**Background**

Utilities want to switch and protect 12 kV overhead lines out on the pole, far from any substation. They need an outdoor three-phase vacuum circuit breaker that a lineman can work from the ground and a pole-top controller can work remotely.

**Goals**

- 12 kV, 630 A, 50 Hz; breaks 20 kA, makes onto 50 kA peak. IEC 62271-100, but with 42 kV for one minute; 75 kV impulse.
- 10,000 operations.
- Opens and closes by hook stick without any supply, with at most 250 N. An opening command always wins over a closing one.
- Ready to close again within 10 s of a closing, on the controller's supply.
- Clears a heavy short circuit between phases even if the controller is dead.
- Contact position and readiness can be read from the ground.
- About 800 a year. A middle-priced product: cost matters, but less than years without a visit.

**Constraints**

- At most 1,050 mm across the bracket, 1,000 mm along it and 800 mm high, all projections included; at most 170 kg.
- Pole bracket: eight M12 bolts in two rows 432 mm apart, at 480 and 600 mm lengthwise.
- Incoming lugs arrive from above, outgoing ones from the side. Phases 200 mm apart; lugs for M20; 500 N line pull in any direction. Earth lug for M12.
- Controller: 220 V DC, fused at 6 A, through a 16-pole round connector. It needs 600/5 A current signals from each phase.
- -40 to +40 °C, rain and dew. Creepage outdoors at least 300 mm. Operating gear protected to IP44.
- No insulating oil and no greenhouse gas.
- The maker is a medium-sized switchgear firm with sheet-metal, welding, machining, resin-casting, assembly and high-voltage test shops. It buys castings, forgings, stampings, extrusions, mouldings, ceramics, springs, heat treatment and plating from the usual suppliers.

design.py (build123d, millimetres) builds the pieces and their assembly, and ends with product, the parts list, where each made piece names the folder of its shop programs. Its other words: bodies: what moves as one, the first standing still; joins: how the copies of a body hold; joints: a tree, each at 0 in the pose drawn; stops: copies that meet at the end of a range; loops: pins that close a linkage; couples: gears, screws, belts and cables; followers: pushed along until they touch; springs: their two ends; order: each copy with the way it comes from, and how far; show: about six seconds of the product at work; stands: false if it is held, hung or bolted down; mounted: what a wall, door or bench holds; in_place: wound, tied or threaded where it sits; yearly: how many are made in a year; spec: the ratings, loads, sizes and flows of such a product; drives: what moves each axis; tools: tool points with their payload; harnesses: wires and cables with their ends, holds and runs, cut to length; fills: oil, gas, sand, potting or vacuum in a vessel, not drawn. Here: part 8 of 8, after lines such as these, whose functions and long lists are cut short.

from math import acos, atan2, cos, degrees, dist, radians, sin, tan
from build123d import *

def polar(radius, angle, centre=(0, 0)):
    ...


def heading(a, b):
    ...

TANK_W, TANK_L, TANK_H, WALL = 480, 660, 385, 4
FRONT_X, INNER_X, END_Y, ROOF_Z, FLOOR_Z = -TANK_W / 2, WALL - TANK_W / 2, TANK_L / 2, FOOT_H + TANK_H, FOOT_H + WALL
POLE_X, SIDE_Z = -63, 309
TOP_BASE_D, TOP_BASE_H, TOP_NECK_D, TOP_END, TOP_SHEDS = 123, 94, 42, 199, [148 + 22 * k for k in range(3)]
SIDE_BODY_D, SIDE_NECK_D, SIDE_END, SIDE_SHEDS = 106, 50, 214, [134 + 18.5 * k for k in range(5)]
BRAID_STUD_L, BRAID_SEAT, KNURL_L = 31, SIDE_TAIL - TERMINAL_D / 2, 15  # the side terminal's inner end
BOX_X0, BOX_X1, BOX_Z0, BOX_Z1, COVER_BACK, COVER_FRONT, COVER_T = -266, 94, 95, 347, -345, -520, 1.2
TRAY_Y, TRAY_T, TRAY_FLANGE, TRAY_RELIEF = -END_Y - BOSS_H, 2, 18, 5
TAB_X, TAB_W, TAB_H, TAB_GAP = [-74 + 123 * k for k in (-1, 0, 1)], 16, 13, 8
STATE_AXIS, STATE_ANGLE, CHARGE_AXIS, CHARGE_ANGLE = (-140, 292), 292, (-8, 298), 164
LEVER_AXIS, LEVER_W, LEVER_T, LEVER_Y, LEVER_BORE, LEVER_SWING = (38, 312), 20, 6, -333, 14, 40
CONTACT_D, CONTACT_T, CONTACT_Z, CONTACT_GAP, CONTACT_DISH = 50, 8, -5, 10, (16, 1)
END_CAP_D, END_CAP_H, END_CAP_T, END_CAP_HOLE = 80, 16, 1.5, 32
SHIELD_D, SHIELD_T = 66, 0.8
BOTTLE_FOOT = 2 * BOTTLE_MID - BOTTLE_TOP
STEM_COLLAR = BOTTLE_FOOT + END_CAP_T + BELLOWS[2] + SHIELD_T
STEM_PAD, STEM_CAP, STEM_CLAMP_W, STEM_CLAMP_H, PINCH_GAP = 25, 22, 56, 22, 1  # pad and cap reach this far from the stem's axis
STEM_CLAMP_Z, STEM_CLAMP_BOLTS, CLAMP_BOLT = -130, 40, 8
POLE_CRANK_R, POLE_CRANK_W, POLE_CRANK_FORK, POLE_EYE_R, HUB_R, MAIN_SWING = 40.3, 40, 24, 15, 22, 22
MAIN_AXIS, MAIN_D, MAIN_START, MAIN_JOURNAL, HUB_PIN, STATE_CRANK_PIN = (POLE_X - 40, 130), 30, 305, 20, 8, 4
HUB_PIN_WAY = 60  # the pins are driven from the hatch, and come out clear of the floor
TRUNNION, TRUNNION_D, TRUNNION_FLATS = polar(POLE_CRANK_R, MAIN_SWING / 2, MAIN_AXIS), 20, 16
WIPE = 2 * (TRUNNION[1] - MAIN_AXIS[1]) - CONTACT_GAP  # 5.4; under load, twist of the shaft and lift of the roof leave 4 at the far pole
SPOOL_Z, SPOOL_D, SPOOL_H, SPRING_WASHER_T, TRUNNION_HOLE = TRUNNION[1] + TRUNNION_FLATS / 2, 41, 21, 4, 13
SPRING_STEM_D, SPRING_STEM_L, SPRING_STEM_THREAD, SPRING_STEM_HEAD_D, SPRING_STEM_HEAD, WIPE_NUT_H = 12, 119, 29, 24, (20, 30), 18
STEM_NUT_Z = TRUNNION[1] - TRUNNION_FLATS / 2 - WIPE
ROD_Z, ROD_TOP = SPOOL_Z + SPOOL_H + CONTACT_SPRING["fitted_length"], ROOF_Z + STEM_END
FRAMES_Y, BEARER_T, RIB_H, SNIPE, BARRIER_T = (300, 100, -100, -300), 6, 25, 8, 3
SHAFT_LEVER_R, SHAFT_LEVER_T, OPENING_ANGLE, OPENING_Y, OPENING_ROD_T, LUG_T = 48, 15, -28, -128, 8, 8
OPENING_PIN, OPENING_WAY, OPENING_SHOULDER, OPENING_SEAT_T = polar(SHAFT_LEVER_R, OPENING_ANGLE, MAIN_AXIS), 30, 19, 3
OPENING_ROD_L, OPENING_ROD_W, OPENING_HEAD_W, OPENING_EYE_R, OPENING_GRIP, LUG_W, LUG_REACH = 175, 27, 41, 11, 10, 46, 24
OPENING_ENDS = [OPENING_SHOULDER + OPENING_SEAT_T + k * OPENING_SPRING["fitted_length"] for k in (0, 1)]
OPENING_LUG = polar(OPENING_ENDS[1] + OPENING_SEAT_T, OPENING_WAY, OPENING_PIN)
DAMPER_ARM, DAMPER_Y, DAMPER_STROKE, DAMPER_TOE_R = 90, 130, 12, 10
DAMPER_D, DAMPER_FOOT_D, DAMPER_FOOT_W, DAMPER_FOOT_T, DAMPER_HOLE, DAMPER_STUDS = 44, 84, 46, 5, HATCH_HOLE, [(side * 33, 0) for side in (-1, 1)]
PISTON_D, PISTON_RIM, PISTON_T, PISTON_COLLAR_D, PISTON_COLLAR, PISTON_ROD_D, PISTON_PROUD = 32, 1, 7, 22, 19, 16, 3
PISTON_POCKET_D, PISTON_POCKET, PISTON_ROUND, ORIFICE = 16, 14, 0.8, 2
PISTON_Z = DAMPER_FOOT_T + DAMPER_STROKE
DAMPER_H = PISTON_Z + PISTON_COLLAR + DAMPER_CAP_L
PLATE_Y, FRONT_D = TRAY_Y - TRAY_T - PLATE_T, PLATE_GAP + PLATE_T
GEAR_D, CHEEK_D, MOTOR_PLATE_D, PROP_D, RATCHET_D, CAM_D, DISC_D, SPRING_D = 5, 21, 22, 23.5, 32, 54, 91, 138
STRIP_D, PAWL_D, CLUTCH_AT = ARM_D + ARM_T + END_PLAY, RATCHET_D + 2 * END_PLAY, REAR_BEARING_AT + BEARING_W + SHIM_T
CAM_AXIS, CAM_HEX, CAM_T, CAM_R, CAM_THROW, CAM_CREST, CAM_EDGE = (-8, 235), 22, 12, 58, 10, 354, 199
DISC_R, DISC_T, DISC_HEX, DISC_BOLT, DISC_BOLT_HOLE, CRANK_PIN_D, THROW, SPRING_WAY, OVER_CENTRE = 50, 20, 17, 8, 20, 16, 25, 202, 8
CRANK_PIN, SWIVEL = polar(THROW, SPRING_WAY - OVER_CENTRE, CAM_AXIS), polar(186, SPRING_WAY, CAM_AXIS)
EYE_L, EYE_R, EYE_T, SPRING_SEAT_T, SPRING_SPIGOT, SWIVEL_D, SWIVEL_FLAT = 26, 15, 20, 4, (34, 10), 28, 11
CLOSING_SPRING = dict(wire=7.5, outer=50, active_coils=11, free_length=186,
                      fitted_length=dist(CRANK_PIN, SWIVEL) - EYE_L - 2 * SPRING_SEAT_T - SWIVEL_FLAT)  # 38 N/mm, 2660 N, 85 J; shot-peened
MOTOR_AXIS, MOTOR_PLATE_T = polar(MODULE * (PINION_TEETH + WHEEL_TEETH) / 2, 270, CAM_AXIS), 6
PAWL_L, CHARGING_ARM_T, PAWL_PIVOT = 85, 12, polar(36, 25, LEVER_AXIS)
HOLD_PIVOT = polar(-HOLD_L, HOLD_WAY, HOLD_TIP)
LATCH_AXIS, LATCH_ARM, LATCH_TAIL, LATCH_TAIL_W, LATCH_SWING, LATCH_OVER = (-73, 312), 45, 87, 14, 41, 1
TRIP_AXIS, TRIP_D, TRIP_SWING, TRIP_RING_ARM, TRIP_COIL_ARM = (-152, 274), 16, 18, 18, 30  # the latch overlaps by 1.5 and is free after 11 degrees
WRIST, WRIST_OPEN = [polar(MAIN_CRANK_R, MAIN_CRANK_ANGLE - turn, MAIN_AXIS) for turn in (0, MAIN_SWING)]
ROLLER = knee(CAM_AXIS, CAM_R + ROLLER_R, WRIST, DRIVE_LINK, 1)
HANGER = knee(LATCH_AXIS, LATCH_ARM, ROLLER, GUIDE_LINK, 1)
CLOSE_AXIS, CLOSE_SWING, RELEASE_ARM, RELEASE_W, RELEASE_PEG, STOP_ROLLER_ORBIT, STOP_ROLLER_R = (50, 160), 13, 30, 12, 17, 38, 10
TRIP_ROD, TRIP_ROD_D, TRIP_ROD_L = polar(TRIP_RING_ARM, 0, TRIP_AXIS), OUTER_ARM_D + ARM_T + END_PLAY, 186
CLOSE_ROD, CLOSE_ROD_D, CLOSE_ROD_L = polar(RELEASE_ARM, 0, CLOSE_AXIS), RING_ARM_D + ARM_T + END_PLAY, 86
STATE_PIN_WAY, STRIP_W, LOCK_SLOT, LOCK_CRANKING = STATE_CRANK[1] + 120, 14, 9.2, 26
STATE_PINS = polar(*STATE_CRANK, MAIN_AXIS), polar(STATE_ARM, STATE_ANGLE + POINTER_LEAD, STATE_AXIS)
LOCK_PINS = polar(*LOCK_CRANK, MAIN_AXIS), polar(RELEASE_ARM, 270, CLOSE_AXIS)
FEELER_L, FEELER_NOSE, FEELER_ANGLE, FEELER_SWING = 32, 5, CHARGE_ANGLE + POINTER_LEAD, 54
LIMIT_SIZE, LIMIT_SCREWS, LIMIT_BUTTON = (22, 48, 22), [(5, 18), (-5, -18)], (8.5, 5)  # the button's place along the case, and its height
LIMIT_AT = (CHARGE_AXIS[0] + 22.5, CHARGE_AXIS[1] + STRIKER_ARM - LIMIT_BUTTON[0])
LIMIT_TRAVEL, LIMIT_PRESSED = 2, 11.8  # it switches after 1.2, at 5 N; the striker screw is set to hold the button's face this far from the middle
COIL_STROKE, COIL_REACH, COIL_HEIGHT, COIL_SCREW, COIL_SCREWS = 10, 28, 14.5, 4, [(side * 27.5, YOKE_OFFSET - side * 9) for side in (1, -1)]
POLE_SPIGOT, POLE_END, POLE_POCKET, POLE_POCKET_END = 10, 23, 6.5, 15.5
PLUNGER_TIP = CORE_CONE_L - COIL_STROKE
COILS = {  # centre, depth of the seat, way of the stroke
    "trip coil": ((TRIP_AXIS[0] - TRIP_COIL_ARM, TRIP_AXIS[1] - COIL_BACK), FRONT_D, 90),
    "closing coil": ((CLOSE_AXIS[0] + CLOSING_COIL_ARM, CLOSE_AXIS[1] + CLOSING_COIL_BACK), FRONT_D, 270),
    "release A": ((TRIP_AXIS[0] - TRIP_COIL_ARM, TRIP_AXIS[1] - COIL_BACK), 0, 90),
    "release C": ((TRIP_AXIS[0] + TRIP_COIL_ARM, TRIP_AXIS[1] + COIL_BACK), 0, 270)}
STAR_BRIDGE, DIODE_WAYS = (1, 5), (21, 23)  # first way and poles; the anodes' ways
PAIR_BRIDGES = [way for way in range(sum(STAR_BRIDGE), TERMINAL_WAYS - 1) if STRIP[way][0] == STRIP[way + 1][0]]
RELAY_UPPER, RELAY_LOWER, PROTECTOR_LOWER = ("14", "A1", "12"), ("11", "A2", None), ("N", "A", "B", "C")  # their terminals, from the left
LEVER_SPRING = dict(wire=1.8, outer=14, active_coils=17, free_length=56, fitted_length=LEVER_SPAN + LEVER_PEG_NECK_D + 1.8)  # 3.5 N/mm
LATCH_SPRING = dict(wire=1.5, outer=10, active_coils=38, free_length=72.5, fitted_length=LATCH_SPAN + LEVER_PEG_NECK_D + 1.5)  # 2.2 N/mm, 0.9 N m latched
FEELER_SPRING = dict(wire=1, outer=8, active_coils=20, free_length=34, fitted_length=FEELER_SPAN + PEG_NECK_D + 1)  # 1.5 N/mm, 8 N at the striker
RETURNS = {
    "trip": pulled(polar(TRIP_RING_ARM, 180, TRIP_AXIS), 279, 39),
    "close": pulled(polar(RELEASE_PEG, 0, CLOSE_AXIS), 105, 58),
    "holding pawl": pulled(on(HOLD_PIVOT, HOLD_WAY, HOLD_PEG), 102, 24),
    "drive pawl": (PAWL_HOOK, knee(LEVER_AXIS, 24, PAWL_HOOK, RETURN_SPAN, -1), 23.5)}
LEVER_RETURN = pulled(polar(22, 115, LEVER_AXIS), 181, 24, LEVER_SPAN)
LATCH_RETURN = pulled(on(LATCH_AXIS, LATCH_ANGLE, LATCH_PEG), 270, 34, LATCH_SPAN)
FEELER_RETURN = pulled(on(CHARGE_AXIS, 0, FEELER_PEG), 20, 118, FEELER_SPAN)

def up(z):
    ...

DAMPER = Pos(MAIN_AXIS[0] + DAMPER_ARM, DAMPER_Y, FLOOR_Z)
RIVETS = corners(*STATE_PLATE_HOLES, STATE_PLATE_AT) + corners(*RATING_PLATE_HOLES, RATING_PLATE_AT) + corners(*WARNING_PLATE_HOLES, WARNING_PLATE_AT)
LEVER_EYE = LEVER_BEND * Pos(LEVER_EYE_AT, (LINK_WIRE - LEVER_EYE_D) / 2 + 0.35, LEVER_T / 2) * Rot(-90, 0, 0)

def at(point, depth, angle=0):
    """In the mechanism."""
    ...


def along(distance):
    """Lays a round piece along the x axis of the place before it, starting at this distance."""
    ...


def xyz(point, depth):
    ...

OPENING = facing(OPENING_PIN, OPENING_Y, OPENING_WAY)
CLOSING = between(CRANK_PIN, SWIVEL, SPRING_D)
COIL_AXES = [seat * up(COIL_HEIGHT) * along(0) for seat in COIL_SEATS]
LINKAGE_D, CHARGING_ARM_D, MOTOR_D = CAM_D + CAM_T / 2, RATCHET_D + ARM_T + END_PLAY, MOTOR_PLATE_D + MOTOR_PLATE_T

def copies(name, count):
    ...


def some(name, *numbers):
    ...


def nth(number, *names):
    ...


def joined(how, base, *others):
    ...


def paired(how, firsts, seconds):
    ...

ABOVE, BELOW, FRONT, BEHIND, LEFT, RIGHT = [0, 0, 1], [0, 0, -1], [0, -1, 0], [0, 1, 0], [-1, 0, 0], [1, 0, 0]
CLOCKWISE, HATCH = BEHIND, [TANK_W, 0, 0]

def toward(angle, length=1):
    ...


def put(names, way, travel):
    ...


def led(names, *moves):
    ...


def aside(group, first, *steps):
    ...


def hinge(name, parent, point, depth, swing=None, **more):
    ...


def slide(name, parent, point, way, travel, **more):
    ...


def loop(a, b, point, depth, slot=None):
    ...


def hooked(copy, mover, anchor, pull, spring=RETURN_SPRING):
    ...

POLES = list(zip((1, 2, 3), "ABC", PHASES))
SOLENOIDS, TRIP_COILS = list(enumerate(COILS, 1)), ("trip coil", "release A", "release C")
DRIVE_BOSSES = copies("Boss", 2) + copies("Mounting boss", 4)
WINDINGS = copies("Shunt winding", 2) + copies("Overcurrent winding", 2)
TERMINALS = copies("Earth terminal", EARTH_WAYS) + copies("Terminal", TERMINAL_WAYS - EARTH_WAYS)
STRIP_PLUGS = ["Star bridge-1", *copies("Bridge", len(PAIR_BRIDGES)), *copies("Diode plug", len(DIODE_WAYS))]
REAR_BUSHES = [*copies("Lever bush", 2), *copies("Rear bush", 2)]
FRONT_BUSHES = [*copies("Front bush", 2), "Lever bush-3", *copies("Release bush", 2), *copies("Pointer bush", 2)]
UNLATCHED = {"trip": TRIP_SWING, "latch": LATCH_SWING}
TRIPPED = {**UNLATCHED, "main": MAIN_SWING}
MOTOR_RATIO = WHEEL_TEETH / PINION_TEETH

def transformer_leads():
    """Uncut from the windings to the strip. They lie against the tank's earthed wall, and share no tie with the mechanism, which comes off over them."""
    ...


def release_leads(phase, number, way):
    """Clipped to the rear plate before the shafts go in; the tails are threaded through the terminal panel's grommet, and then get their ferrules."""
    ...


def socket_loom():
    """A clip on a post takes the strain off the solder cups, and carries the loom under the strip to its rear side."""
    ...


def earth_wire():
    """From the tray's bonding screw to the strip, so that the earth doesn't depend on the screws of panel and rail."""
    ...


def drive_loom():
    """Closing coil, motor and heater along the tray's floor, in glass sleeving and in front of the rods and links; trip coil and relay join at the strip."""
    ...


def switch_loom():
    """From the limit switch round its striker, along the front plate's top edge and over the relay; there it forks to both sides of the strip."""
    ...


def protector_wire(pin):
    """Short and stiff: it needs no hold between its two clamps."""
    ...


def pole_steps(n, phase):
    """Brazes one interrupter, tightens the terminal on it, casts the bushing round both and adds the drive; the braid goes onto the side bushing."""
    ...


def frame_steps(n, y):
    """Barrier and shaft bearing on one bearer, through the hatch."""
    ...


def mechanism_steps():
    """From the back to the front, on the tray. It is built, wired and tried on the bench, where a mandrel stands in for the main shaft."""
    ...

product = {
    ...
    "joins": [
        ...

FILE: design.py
        *joined("press", "Rear plate-1", *nth(1, "Rear cup", "Latch peg"), *nth(2, "Anchor peg", "Lever peg", "Long peg"), *REAR_BUSHES),
        *joined("press", "Front plate-1", *nth(1, "Front cup", "Anchor peg", "Long peg", "Feeler stop"), *FRONT_BUSHES, *copies("Release stop", 4)),
        *paired("press", copies("Arm pin", 7) + copies("Pointer pin", 2), 3 * ["Trip shaft-1"] + 4 * ["Closing shaft-1"] + copies("Pointer shaft", 2)),
        *paired("press", copies("Short peg", 3) + copies("Peg", 3) + some("Lever peg", 1, 3),
                ["Release arm-2", *nth(1, "Holding pawl", "Drive pawl", "Feeler", "Trip lever", "Charging arm", "Charging arm", "Trip latch")]),
        *paired("linked", copies("Pull ring", 2), nth(1, "Trip rod", "Closing rod")),
        *paired("glue", WINDINGS + copies("Coil liner", 4), copies("Coil bobbin", 4) + copies("Pole piece", 4)),
        *joined("snap", "Rail-1", *TERMINALS, *copies("End stop", 2)),
        *joined("snap", "Relay rail-1", "Relay-1", "CT protector-1", *some("End stop", 3, 4)),
        *paired("press", [*STRIP_PLUGS, "Panel grommet-1"], [*[TERMINALS[way] for way in (STAR_BRIDGE[0], *PAIR_BRIDGES, *DIODE_WAYS)], "Terminal panel-1"]),
        # Locking compound holds the threads of rod studs, pillar nuts, spring rod, push pins, standoffs, disc bolt, barrier bolts and desiccant, and of the
        # pivot, opening, link, mounting, motor, pinion, coil, switch and pointer screws; they stand as plain threads
    ],
    "joints": [
        # The opening spring turns the main shaft one way; the cam turns it back through the roller, for as long as the latch holds the guide links.
        hinge("main", "frame", MAIN_AXIS, 0, [0, MAIN_SWING], after={**UNLATCHED, "close": 0}),
        *[hinge(f"trunnion {phase}", "main", TRUNNION, PLATE_Y - y) for n, phase, y in POLES],
        *[slide(f"contact {phase}", "frame", [POLE_X, y, ROOF_Z + BOTTLE_FOOT], BELOW, [0, CONTACT_GAP]) for n, phase, y in POLES],
        *[slide(f"wipe {phase}", f"contact {phase}", [POLE_X, y, SPOOL_Z], BELOW, [0, WIPE]) for n, phase, y in POLES],
        hinge("opening rod", "main", OPENING_PIN, PLATE_Y - OPENING_Y),
        slide("damper", "frame", (DAMPER * up(DAMPER_H)).position, BELOW, [0, DAMPER_STROKE]),
        hinge("drive link", "main", WRIST, LINKAGE_D),
        hinge("latch", "frame", LATCH_AXIS, LINKAGE_D, [0, LATCH_SWING], after={"trip": TRIP_SWING, "main": 0}),
        hinge("guide link", "latch", HANGER, LINKAGE_D),
        hinge("trip", "frame", TRIP_AXIS, LINKAGE_D, [0, TRIP_SWING]),
        hinge("trip rod", "trip", TRIP_ROD, TRIP_ROD_D),
        hinge("close", "frame", CLOSE_AXIS, PROP_D, [0, CLOSE_SWING], after={"main": MAIN_SWING, "latch": 0}),
        hinge("closing rod", "close", CLOSE_ROD, CLOSE_ROD_D),
        hinge("cam", "frame", CAM_AXIS, LINKAGE_D, after={**TRIPPED, "close": CLOSE_SWING}),
        hinge("swivel", "frame", SWIVEL, FRONT_D),
        slide("spring rod", "swivel", xyz(SWIVEL, SPRING_D), toward(heading(SWIVEL, CRANK_PIN)), [-1, 2 * THROW]),
        hinge("gear", "frame", CAM_AXIS, GEAR_D),
        hinge("motor", "frame", MOTOR_AXIS, MOTOR_D),
        hinge("lever", "frame", LEVER_AXIS, 0, [0, LEVER_SWING]),
        hinge("lever ring", "lever", (LEVER_EYE.position.X, LEVER_EYE.position.Z), PLATE_Y - LEVER_EYE.position.Y, slack=True),
        hinge("drive pawl", "lever", PAWL_PIVOT, RATCHET_D, [-45, 2]),
        hinge("holding pawl", "frame", HOLD_PIVOT, RATCHET_D, [-8, 2]),
        hinge("interlock", "main", LOCK_PINS[0], STRIP_D),
        hinge("state link", "main", STATE_PINS[0], STRIP_D),
        hinge("state pointer", "frame", STATE_AXIS, FRONT_D),
        hinge("feeler", "frame", CHARGE_AXIS, FRONT_D, [-FEELER_SWING, 0]),
        slide("limit button", "frame", (at(LIMIT_AT, FRONT_D) * Pos(0, *LIMIT_BUTTON)).position, LEFT, [0, LIMIT_TRAVEL]),
        # A plunger turns its shaft 14 or 9 degrees, past the point of release; the shaft then runs on to its stop
        *[slide(name, "frame", xyz(centre, seat + COIL_HEIGHT), toward(way), [0, COIL_STROKE],
                after={**TRIPPED, "close": CLOSE_SWING} if name == "closing coil" else {"trip": TRIP_SWING})
          for name, (centre, seat, way) in COILS.items()],
    ],
    "loops": [
        loop("drive link", "guide link", ROLLER, LINKAGE_D),
        loop("spring rod", "cam", CRANK_PIN, SPRING_D),
        loop("state link", "state pointer", STATE_PINS[1], STRIP_D),
        loop("interlock", "close", LOCK_PINS[1], STRIP_D, RIGHT),
        loop("opening rod", "frame", polar(LUG_T / 2, OPENING_WAY, OPENING_LUG), PLATE_Y - OPENING_Y, toward(OPENING_WAY)),
        loop("trip rod", "frame", (TRIP_ROD[0], BOX_Z0 - TRAY_T / 2), TRIP_ROD_D, ABOVE),
        loop("closing rod", "frame", (CLOSE_ROD[0], BOX_Z0 - TRAY_T / 2), CLOSE_ROD_D, ABOVE),
        *[loop(f"trunnion {phase}", f"contact {phase}", (POLE_X, ROOF_Z + BOTTLE_FOOT), PLATE_Y - y, ABOVE) for n, phase, y in POLES],
    ],
    "couples": [{"follows": "motor", "drive": "gear", "ratio": -MOTOR_RATIO, "between": ["Pinion-1", "Gear wheel-1"]}],

    "followers": [
        *[{"joint": f"contact {phase}", "between": nth(n, "Wipe nut", "Trunnion"), "toward": -1} for n, phase, y in POLES],
        *[{"joint": f"wipe {phase}", "between": nth(n, "Spring spool", "Trunnion"), "toward": 1} for n, phase, y in POLES],
        {"joint": "damper", "between": nth(1, "Damper piston", "Damper lever"), "toward": -1},
        *[{"joint": name.lower(), "between": nth(1, name, other), "toward": 1}
          for name, other in (("Drive pawl", "Ratchet"), ("Holding pawl", "Ratchet"), ("Feeler", "Crank disc"), ("Limit button", "Striker screw"))],
    ],
    "stops": [
        {"joint": "main", "at": MAIN_SWING, "between": nth(1, "Damper lever", "Damper piston")},
        *[{"joint": "damper", "at": end, "between": nth(1, "Damper piston", other)} for end, other in ((0, "Damper cap"), (DAMPER_STROKE, "Damper body"))],
        *[{"joint": f"contact {phase}", "at": 0, "between": nth(n, "Moving contact", "Contact")} for n, phase, y in POLES],
        {"joint": "latch", "at": LATCH_SWING, "between": ["Trip latch-1", "Latch buffer-2"]},
        {"joint": "feeler", "at": 0, "between": nth(1, "Feeler", "Feeler stop")},
        *[{"joint": joint, "at": end, "between": [f"Release arm-{lever}", f"Release stop-{pin}"]}
          for joint, end, lever, pin in (("trip", 0, 1, 1), ("trip", TRIP_SWING, 1, 2), ("close", 0, 3, 3), ("close", CLOSE_SWING, 3, 4))],
        {"joint": "lever", "at": 0, "between": ["Charging lever-1", "Boss-1"]},
        {"joint": "lever", "at": LEVER_SWING, "between": ["Charging lever-1", "Boss-2"]},
        *[{"joint": name, "at": end, "between": nth(n, mover, "Pole piece")}
          for n, name in SOLENOIDS for end, mover in ((0, "Push pin clip"), (COIL_STROKE, "Plunger"))],
    ],
    "springs": [
        {"copy": "Closing spring-1", "from": ["spring rod", (CLOSING * along(EYE_L + SPRING_SEAT_T)).position],
         "to": ["swivel", (CLOSING * along(EYE_L + SPRING_SEAT_T + CLOSING_SPRING["fitted_length"])).position]},
        {"copy": "Opening spring-1", "from": ["opening rod", (OPENING * along(OPENING_ENDS[0])).position],
         "to": ["frame", (OPENING * along(OPENING_ENDS[1])).position]},
        *[{"copy": f"Contact spring-{n}", "from": [f"wipe {phase}", [POLE_X, y, SPOOL_Z + SPOOL_H]], "to": [f"contact {phase}", [POLE_X, y, ROD_Z]]}
          for n, phase, y in POLES],
        {"copy": "Damper spring-1", "from": ["frame", (DAMPER * up(DAMPER_FOOT_T)).position],
         "to": ["damper", (DAMPER * up(PISTON_Z + PISTON_POCKET)).position]},
        *[{"copy": f"Braid-{n}", "from": ["frame", [FRONT_X - BRAID_SEAT, y, SIDE_Z + 12]],
           "to": [f"contact {phase}", [POLE_X - STEM_PAD, y, ROOF_Z + STEM_CLAMP_Z]]} for n, phase, y in POLES],
        *[{"copy": f"Bellows-{n}", "from": ["frame", [POLE_X, y, ROOF_Z + BOTTLE_FOOT + END_CAP_T]],
           "to": [f"contact {phase}", [POLE_X, y, ROOF_Z + STEM_COLLAR - SHIELD_T]]} for n, phase, y in POLES],
        *[hooked(f"Return spring-{n + 1}", name, "lever" if name == "drive pawl" else "frame", pull) for n, (name, pull) in enumerate(RETURNS.items())],
        hooked("Lever spring-1", "lever", "frame", LEVER_RETURN, LEVER_SPRING),
        hooked("Latch spring-1", "latch", "frame", LATCH_RETURN, LATCH_SPRING),
        hooked("Feeler spring-1", "feeler", "frame", FEELER_RETURN, FEELER_SPRING),
        *[{"copy": f"Plunger spring-{n}", "from": [name, (axis * up(PLUNGER_TIP)).position], "to": ["frame", (axis * up(POLE_POCKET_END)).position]}
          for (n, name), axis in zip(SOLENOIDS, COIL_AXES)],
    ],
    # Supplies: the line, 12 kV 630 A, at the six terminals; 220 V DC from the controller on the pole, fused there at 6 A, at the control socket;
    # 5 A from each current transformer. Pins are the socket's; pin 15 is spare.
    # Heater, 10 W: pins 5 and 6, ways 14 and 15.
    # Motor, 0.5 A: pin 7, way 19, limit switch 12-11 (opens when charged), way 18, motor, way 16, pin 8. Once charged, 11-14 shorts the motor
    # through the 68 ohm resistor and way 17: that brakes it within a degree of the cam shaft, before it can wind up against the prop, and holds
    # an arc that is carried over to 3.6 A.
    # Trip coil, 3.4 A: pin 11, way 25, auxiliary contact 13-14 (made when closed), way 24, coil, way 23, pin 12.
    # Closing coil, 3.4 A: pin 9, way 28, the relay's break contact 11-12, limit switch 23-24 (made when charged), auxiliary contact 41-42
    # (made when open), way 22, coil, ways 21 and 20, pin 10. The limit switch breaks it first: 3.8 A at 110% of the voltage.
    # Freewheel diodes keep the coils' stored energy off the contacts: they are plugged across ways 22 (cathode) and 21, and 24 (cathode) and 23.
    # Anti-pumping relay, coil on ways 30 and 20: auxiliary contact 33-34 (29 to 30, made when closed) picks it up, and its own make contact
    # 11-14 (28 to 31) holds it for as long as the closing command stands.
    # Transformers: A by way 6, its release and ways 7 and 8, B by way 9, and C by way 11, its release and ways 12 and 13 go through pins 1 to 3
    # to the controller, which trips on overload and earth fault; they return by pin 4 and way 2. The protector (7, 10 and 12 to 5) shorts them
    # when the plug is out, and leaves the releases in circuit.
    # The position contact 23-24: ways 26 and 27, pins 13 and 14.
    # The transformers' star point (the bridge on 1 to 5) and pin 16 are earthed once, on the tray; the mounting screws bond the tray to the
    # tank and its earth pad. The cover carries nothing electric, and is bonded by its six screws.
    "harnesses": [transformer_leads(), release_leads("A", 7, ABOVE), release_leads("C", 8, LEFT), earth_wire(), socket_loom(), drive_loom(), switch_loom(),
                  *[protector_wire(pin) for pin in PROTECTOR_LOWER]],
    "drives": [
        {"joint": "gear", "by": ["Motor-1", "Motor shaft-1"], "rated": 60, "peak": 100, "speed": 120 / MOTOR_RATIO, "brake": False},
        # The pull at the start and at the end of the stroke: shunt coils at 220 V, overcurrent releases at the crest of a 3.7 kA fault
        *[{"joint": name, "by": [WINDINGS[n - 1], f"Plunger-{n}"], "rated": rated, "peak": peak, "speed": 800, "brake": False}
          for (n, name), (rated, peak) in zip(SOLENOIDS, 2 * [(50, 100)] + 2 * [(28, 80)])],
    ],
    "tools": [{"on": f"Side terminal-{n}", "at": [FRONT_X - SIDE_END, y, SIDE_Z], "payload_kg": 50} for n, phase, y in POLES],
    "order": [
        # The tank is welded first; then the shaft's bores and the mounting bosses are machined in one set-up
        aside("base", "Tank floor-1", put(copies("Foot", 2), BELOW, 20), put(copies("Gusset", 4), BELOW, 90),
              put([*copies("Floor bearer", 4), "Boss-3", *copies("Damper stud", 2)], ABOVE, 20), put("Spring lug-1", FRONT, 20),
              put(copies("Bearing housing", 2), FRONT, 20), put(some("Bearing housing", 3, 4), BEHIND, 20)),
        {"put": ["Tank shell-1"]},
        put(copies("Roof doubler", 3), BELOW, 20), put(copies("Roof rib", 4), BELOW, 20),
        put([*copies("Wall doubler", 3), *copies("Blind boss", 2), *copies("Clip stud", 5)], RIGHT, 20),
        put(copies("Clamp stud", 12), BELOW, 50), put(copies("Housing stud", 12), RIGHT, 50),
        put(copies("Seat ring", 3) + copies("Roof stud", 4), ABOVE, 20), put([*some("Seat ring", 4, 5, 6), "Plate holder-1"], LEFT, 20),
        put("@base", RIGHT, 500), put(["Stay-2", "End wall-1"], BEHIND, 20), put(["Stay-1", "Drive wall-1"], FRONT, 20),
        aside("rear frame", "Hatch frame-1", put(copies("Hatch stud", 16), RIGHT, 20)), put("@rear frame", RIGHT, 40),
        put([*DRIVE_BOSSES, "Seal boss-1", "Wire nipple-1", *some("Lifting hook", 1, 3)], FRONT, 50),
        put(["Earth pad-1", *some("Lifting hook", 2, 4)], BEHIND, 20),
        # Shaft, dashpot and opening spring; they go in with the shaft turned to open and the spring held by its keeper pin
        *[step for n, y in enumerate(FRAMES_Y) for step in frame_steps(n + 1, y)],
        aside("damper cap", "Damper cap-1", put("Rod seal-1", ABOVE, 20), put("Cap seal-1", BELOW, 20)),
        aside("damper", "Damper body-1", *[put(name, ABOVE, 60) for name in ("Damper spring-1", "Damper piston-1", "@damper cap")]),
        *[led(names, [0, 0, 80], [0, 20, 0], HATCH)
          for names in ("@damper", *[copies(name, 2) for name in ("Damper washer", "Damper lock washer", "Damper nut")])],
        led("Desiccant-1", [0, 0, 60], HATCH), led("Grommet-1", [0, 50, 0], [0, 0, 50], HATCH),
        aside("opening gear", "Shaft lever-1", put("Opening rod-1", FRONT, 20), put("Opening washer-1", FRONT, 20), put("Opening screw-1", FRONT, 30),
              *[put(name, toward(OPENING_WAY), OPENING_ROD_L) for name in ("Opening seat-1", "Opening spring-1", "Opening seat-2")],
              put("Keeper pin-1", FRONT, 30)),
        led("@opening gear", [0, -60, 0], [0, 0, 150], HATCH),
        *[step for n, phase, y in POLES
          for step in (aside(f"crank {phase}", f"Pole crank-{n}", put(f"Trunnion-{n}", BEHIND, 50)), led(f"@crank {phase}", [0, 0, 120], HATCH))],
        led("Damper lever-1", [0, 0, 120], HATCH), put("Main shaft-1", FRONT, 700),
        led(copies("Hub pin", 10), toward(HUB_PIN_WAY, 160), HATCH),
        # The greased lip seal follows the pinned shaft, over a fitting sleeve that covers pin hole and hexagon
        put("Shaft seal-1", FRONT, 130),
        # Poles and side bushings; they go in with the shaft turned to open, and the wipe nuts draw the contacts apart
        *[step for n, phase, y in POLES for step in (*pole_steps(n, phase), put(f"@pole {phase}", ABOVE, 400))],
        *[led(copies(name, 3), [0, 0, ROD_Z - SPRING_STEM_L - z - 1], [80, 0, 0], [0, 0, 120], HATCH)
          for name, z in (("Wipe nut", STEM_NUT_Z), ("Wipe lock nut", STEM_NUT_Z - WIPE_NUT_H))],
        *[put(f"@side {phase}", LEFT, 220) for n, phase, y in POLES],
        *[put(names, RIGHT, TANK_W) for names in (copies("Stem cap", 3), copies("Stem washer", 12)[6:], copies("Pinch bolt", 6))],
        put(copies("Clamp flange", 3), ABOVE, 260), put(copies("Ring housing", 3), LEFT, 280),
        *[put(copies(name, 2 * count)[half * count:][:count], way, 60)
          for name, count in (("Clamp washer", 12), ("Clamp lock washer", 12), ("Clamp nut", 12), ("Terminal washer", 3), ("Terminal nut", 3),
                              ("Terminal lock nut", 3))
          for half, way in enumerate((ABOVE, LEFT))],
        # The transformers' leads go in ahead of their bushings; from the hatch they are laid in slit conduit, fed out through the gland and clipped
        *[put(name, FRONT, 130) for name in nth(1, "Boss gasket", "Nipple gasket", "Gland")],
        # The first clip is led round the damper's lever, the fourth round the opening spring's lug
        *[step for name in ("Lead clip", "Clip nut")
          for step in (put(some(name, 2, 3, 5), RIGHT, TANK_W),
                       *[led(f"{name}-{n}", [out, 0, 0], [0, past, 0], [TANK_W - out, 0, 0]) for n, out, past in ((1, 80, 10), (4, 230, -25))])],
        # The mechanism goes on whole, over the leads' tails; its screws are tightened once the main shaft turns freely
        aside("mechanism", "Tray-1", *mechanism_steps()), put("@mechanism", FRONT, 130),
        led("State crank pin-1", toward(STATE_PIN_WAY, 32), [0, -10, 0], [28, 0, 0], [0, -120, 0]),
        aside("cover", "Cover-1", put("Cover roof-1", ABOVE, 20), put("Roof seal-1", BELOW, 20),
              put(nth(1, "State plate", "Rating plate", "Warning plate"), FRONT, 20), put(copies("Rivet", len(RIVETS)), FRONT, 20)),
        led("@cover", [0, TRAY_T - TAB_GAP, 0], [0, 0, TAB_H], [0, -200, 0]), put(copies("Cover screw", 3), LEFT, 20),
        put(some("Cover screw", 4, 5, 6), RIGHT, 20),
        *[put(copies(name, 2), FRONT, 20) for name in ("Pointer seal", "Pointer", "Pointer washer", "Pointer screw")],
        {"put": copies("Pull ring", 2), "in_place": "opened"},
        aside("hatch", "Hatch-1", put(copies("Hatch rib", 2), LEFT, 20),
              *[put(names, RIGHT, 30) for names in (["Boss-4", *copies("Hatch stud", 22)[16:]], "Bursting disc-1", "Relief ring-1",
                                                    copies("Hatch washer", 22)[16:], copies("Hatch nut", 22)[16:], "Filling valve-1")]),
        *[put(names, RIGHT, 60) for names in (copies("Gasket stop", 16), "Hatch gasket-1", "@hatch", copies("Hatch washer", 16), copies("Hatch nut", 16))],
        *[put(names, LEFT, 30) for names in ("Nameplate-1", copies("Nameplate screw", 4), copies("Front washer", 2), copies("Front bolt", 2))],
        put(copies("Roof washer", 4), ABOVE, 20), put(copies("Dome nut", 4), ABOVE, 20),
        *[put(name, BEHIND, 50) for name in nth(1, "Earth washer", "Earth lock washer", "Earth bolt")],
        put(nth(1, "Yellow cap", "Green cap", "Red cap"), ABOVE, 60), put(nth(2, "Yellow cap", "Green cap", "Red cap"), LEFT, 60),
    ],
    "show": [
        # Opening on a fault: trip coil and overcurrent releases free the latch, and drop out as the linkage gives way onto the dashpot
        {"move": {**dict.fromkeys(TRIP_COILS, COIL_STROKE), "trip": TRIP_SWING}, "seconds": 0.4},
        {"move": {"latch": 20, "main": 1.5, "close": 0}, "seconds": 0.2},
        {"move": {"latch": 20, "main": MAIN_SWING, "close": 0, **dict.fromkeys(TRIP_COILS, 0), "trip": 0}, "seconds": 0.4},
        # Reset: the latch's spring brings it back, its rim eases the trip shaft aside, and the shaft snaps over its tip
        {"move": {"latch": 13, "main": MAIN_SWING}, "seconds": 0.15, "steady": True},
        {"move": {"latch": 6, "main": MAIN_SWING, "trip": 9}, "seconds": 0.15, "steady": True},
        {"move": {"latch": 0, "main": MAIN_SWING, "trip": 12}, "seconds": 0.15, "steady": True},
        {"move": {"trip": 0}, "seconds": 0.25},
        # Closing: the prop lets the cam go, and the spring throws it half a turn
        {"move": {"closing coil": COIL_STROKE, "close": CLOSE_SWING, "main": MAIN_SWING}, "seconds": 0.4},
        {"move": {"cam": 18, "main": 18.2, "latch": 0, "close": CLOSE_SWING, "closing coil": 0}, "seconds": 0.15, "steady": True},
        {"move": {"cam": 50, "main": 9.5, "latch": 0, "close": 6}, "seconds": 0.15, "steady": True},
        {"move": {"cam": 134, "main": 0, "latch": 0, "close": 0}, "seconds": 0.3, "steady": True},
        {"move": {"cam": 180 - OVER_CENTRE}, "seconds": 0.15, "steady": True},
        # Charging: one stroke by hand, the rest by motor
        {"move": {"lever": LEVER_SWING, "lever ring": -LEVER_SWING, "cam": 198}, "seconds": 0.8},
        {"move": {"lever": 0, "lever ring": 0}, "seconds": 0.6},
        {"move": {"gear": 360 - 198, "cam": 360}, "seconds": 1.8, "steady": True},
    ],
    "fills": [*[{"in": f"Envelope-{n}", "of": "vacuum", "litres": 0.4} for n, phase, y in POLES],
              {"in": "Damper body-1", "of": "hydraulic oil", "litres": 0.014}],  # the air left above it takes up the rod's volume
    "stands": False,
    "mounted": copies("Foot", 2),
    "spec": {"volts": 12000, "amps": 630, "hz": 50, "ka": 20, "bil_kv": 75, "watts_lost": 95, "cooling": "AN", "ip": "IP44",
             "grams": 135000,
             "hot": {"Heater-1": 45},
             "flows": [{"of": "hydraulic oil", "bar": 50, "in": (DAMPER * up(DAMPER_FOOT_T + DAMPER_STROKE / 2)).position,
                        "out": (DAMPER * Pos(0, (PISTON_D + PISTON_COLLAR_D) / 4, PISTON_Z + PISTON_POCKET)).position, "bore": ORIFICE}],
             "size": [940, 900, 715],
             "mates": [["Top terminal-1", "M20"], ["Side terminal-1", "M20"], ["Earth bolt-1", "M12"], ["Foot-1", "holes 480"], ["Foot-2", "holes 480"],
                       ["Rail-1", "DIN rail"], ["Terminal-1", "DIN foot"], ["Relay-1", "DIN foot"], ["Gland-1", "gland M16"]],
             "swap": {"pull": ABOVE, "grip": "Lifting hook-1", "release": "bolts", "live": False, "tools": True},  # slung by all four hooks
             "loads": [{"on": "Top terminal-2", "newtons": 500, "way": RIGHT, "at": [POLE_X, 0, ROOF_Z + TOP_END]}, {"joint": "lever", "newtons": 250}],
             "work": [{"drive": "main", "by": "spring", "out": "contact A", "travel": CONTACT_GAP}]},
}
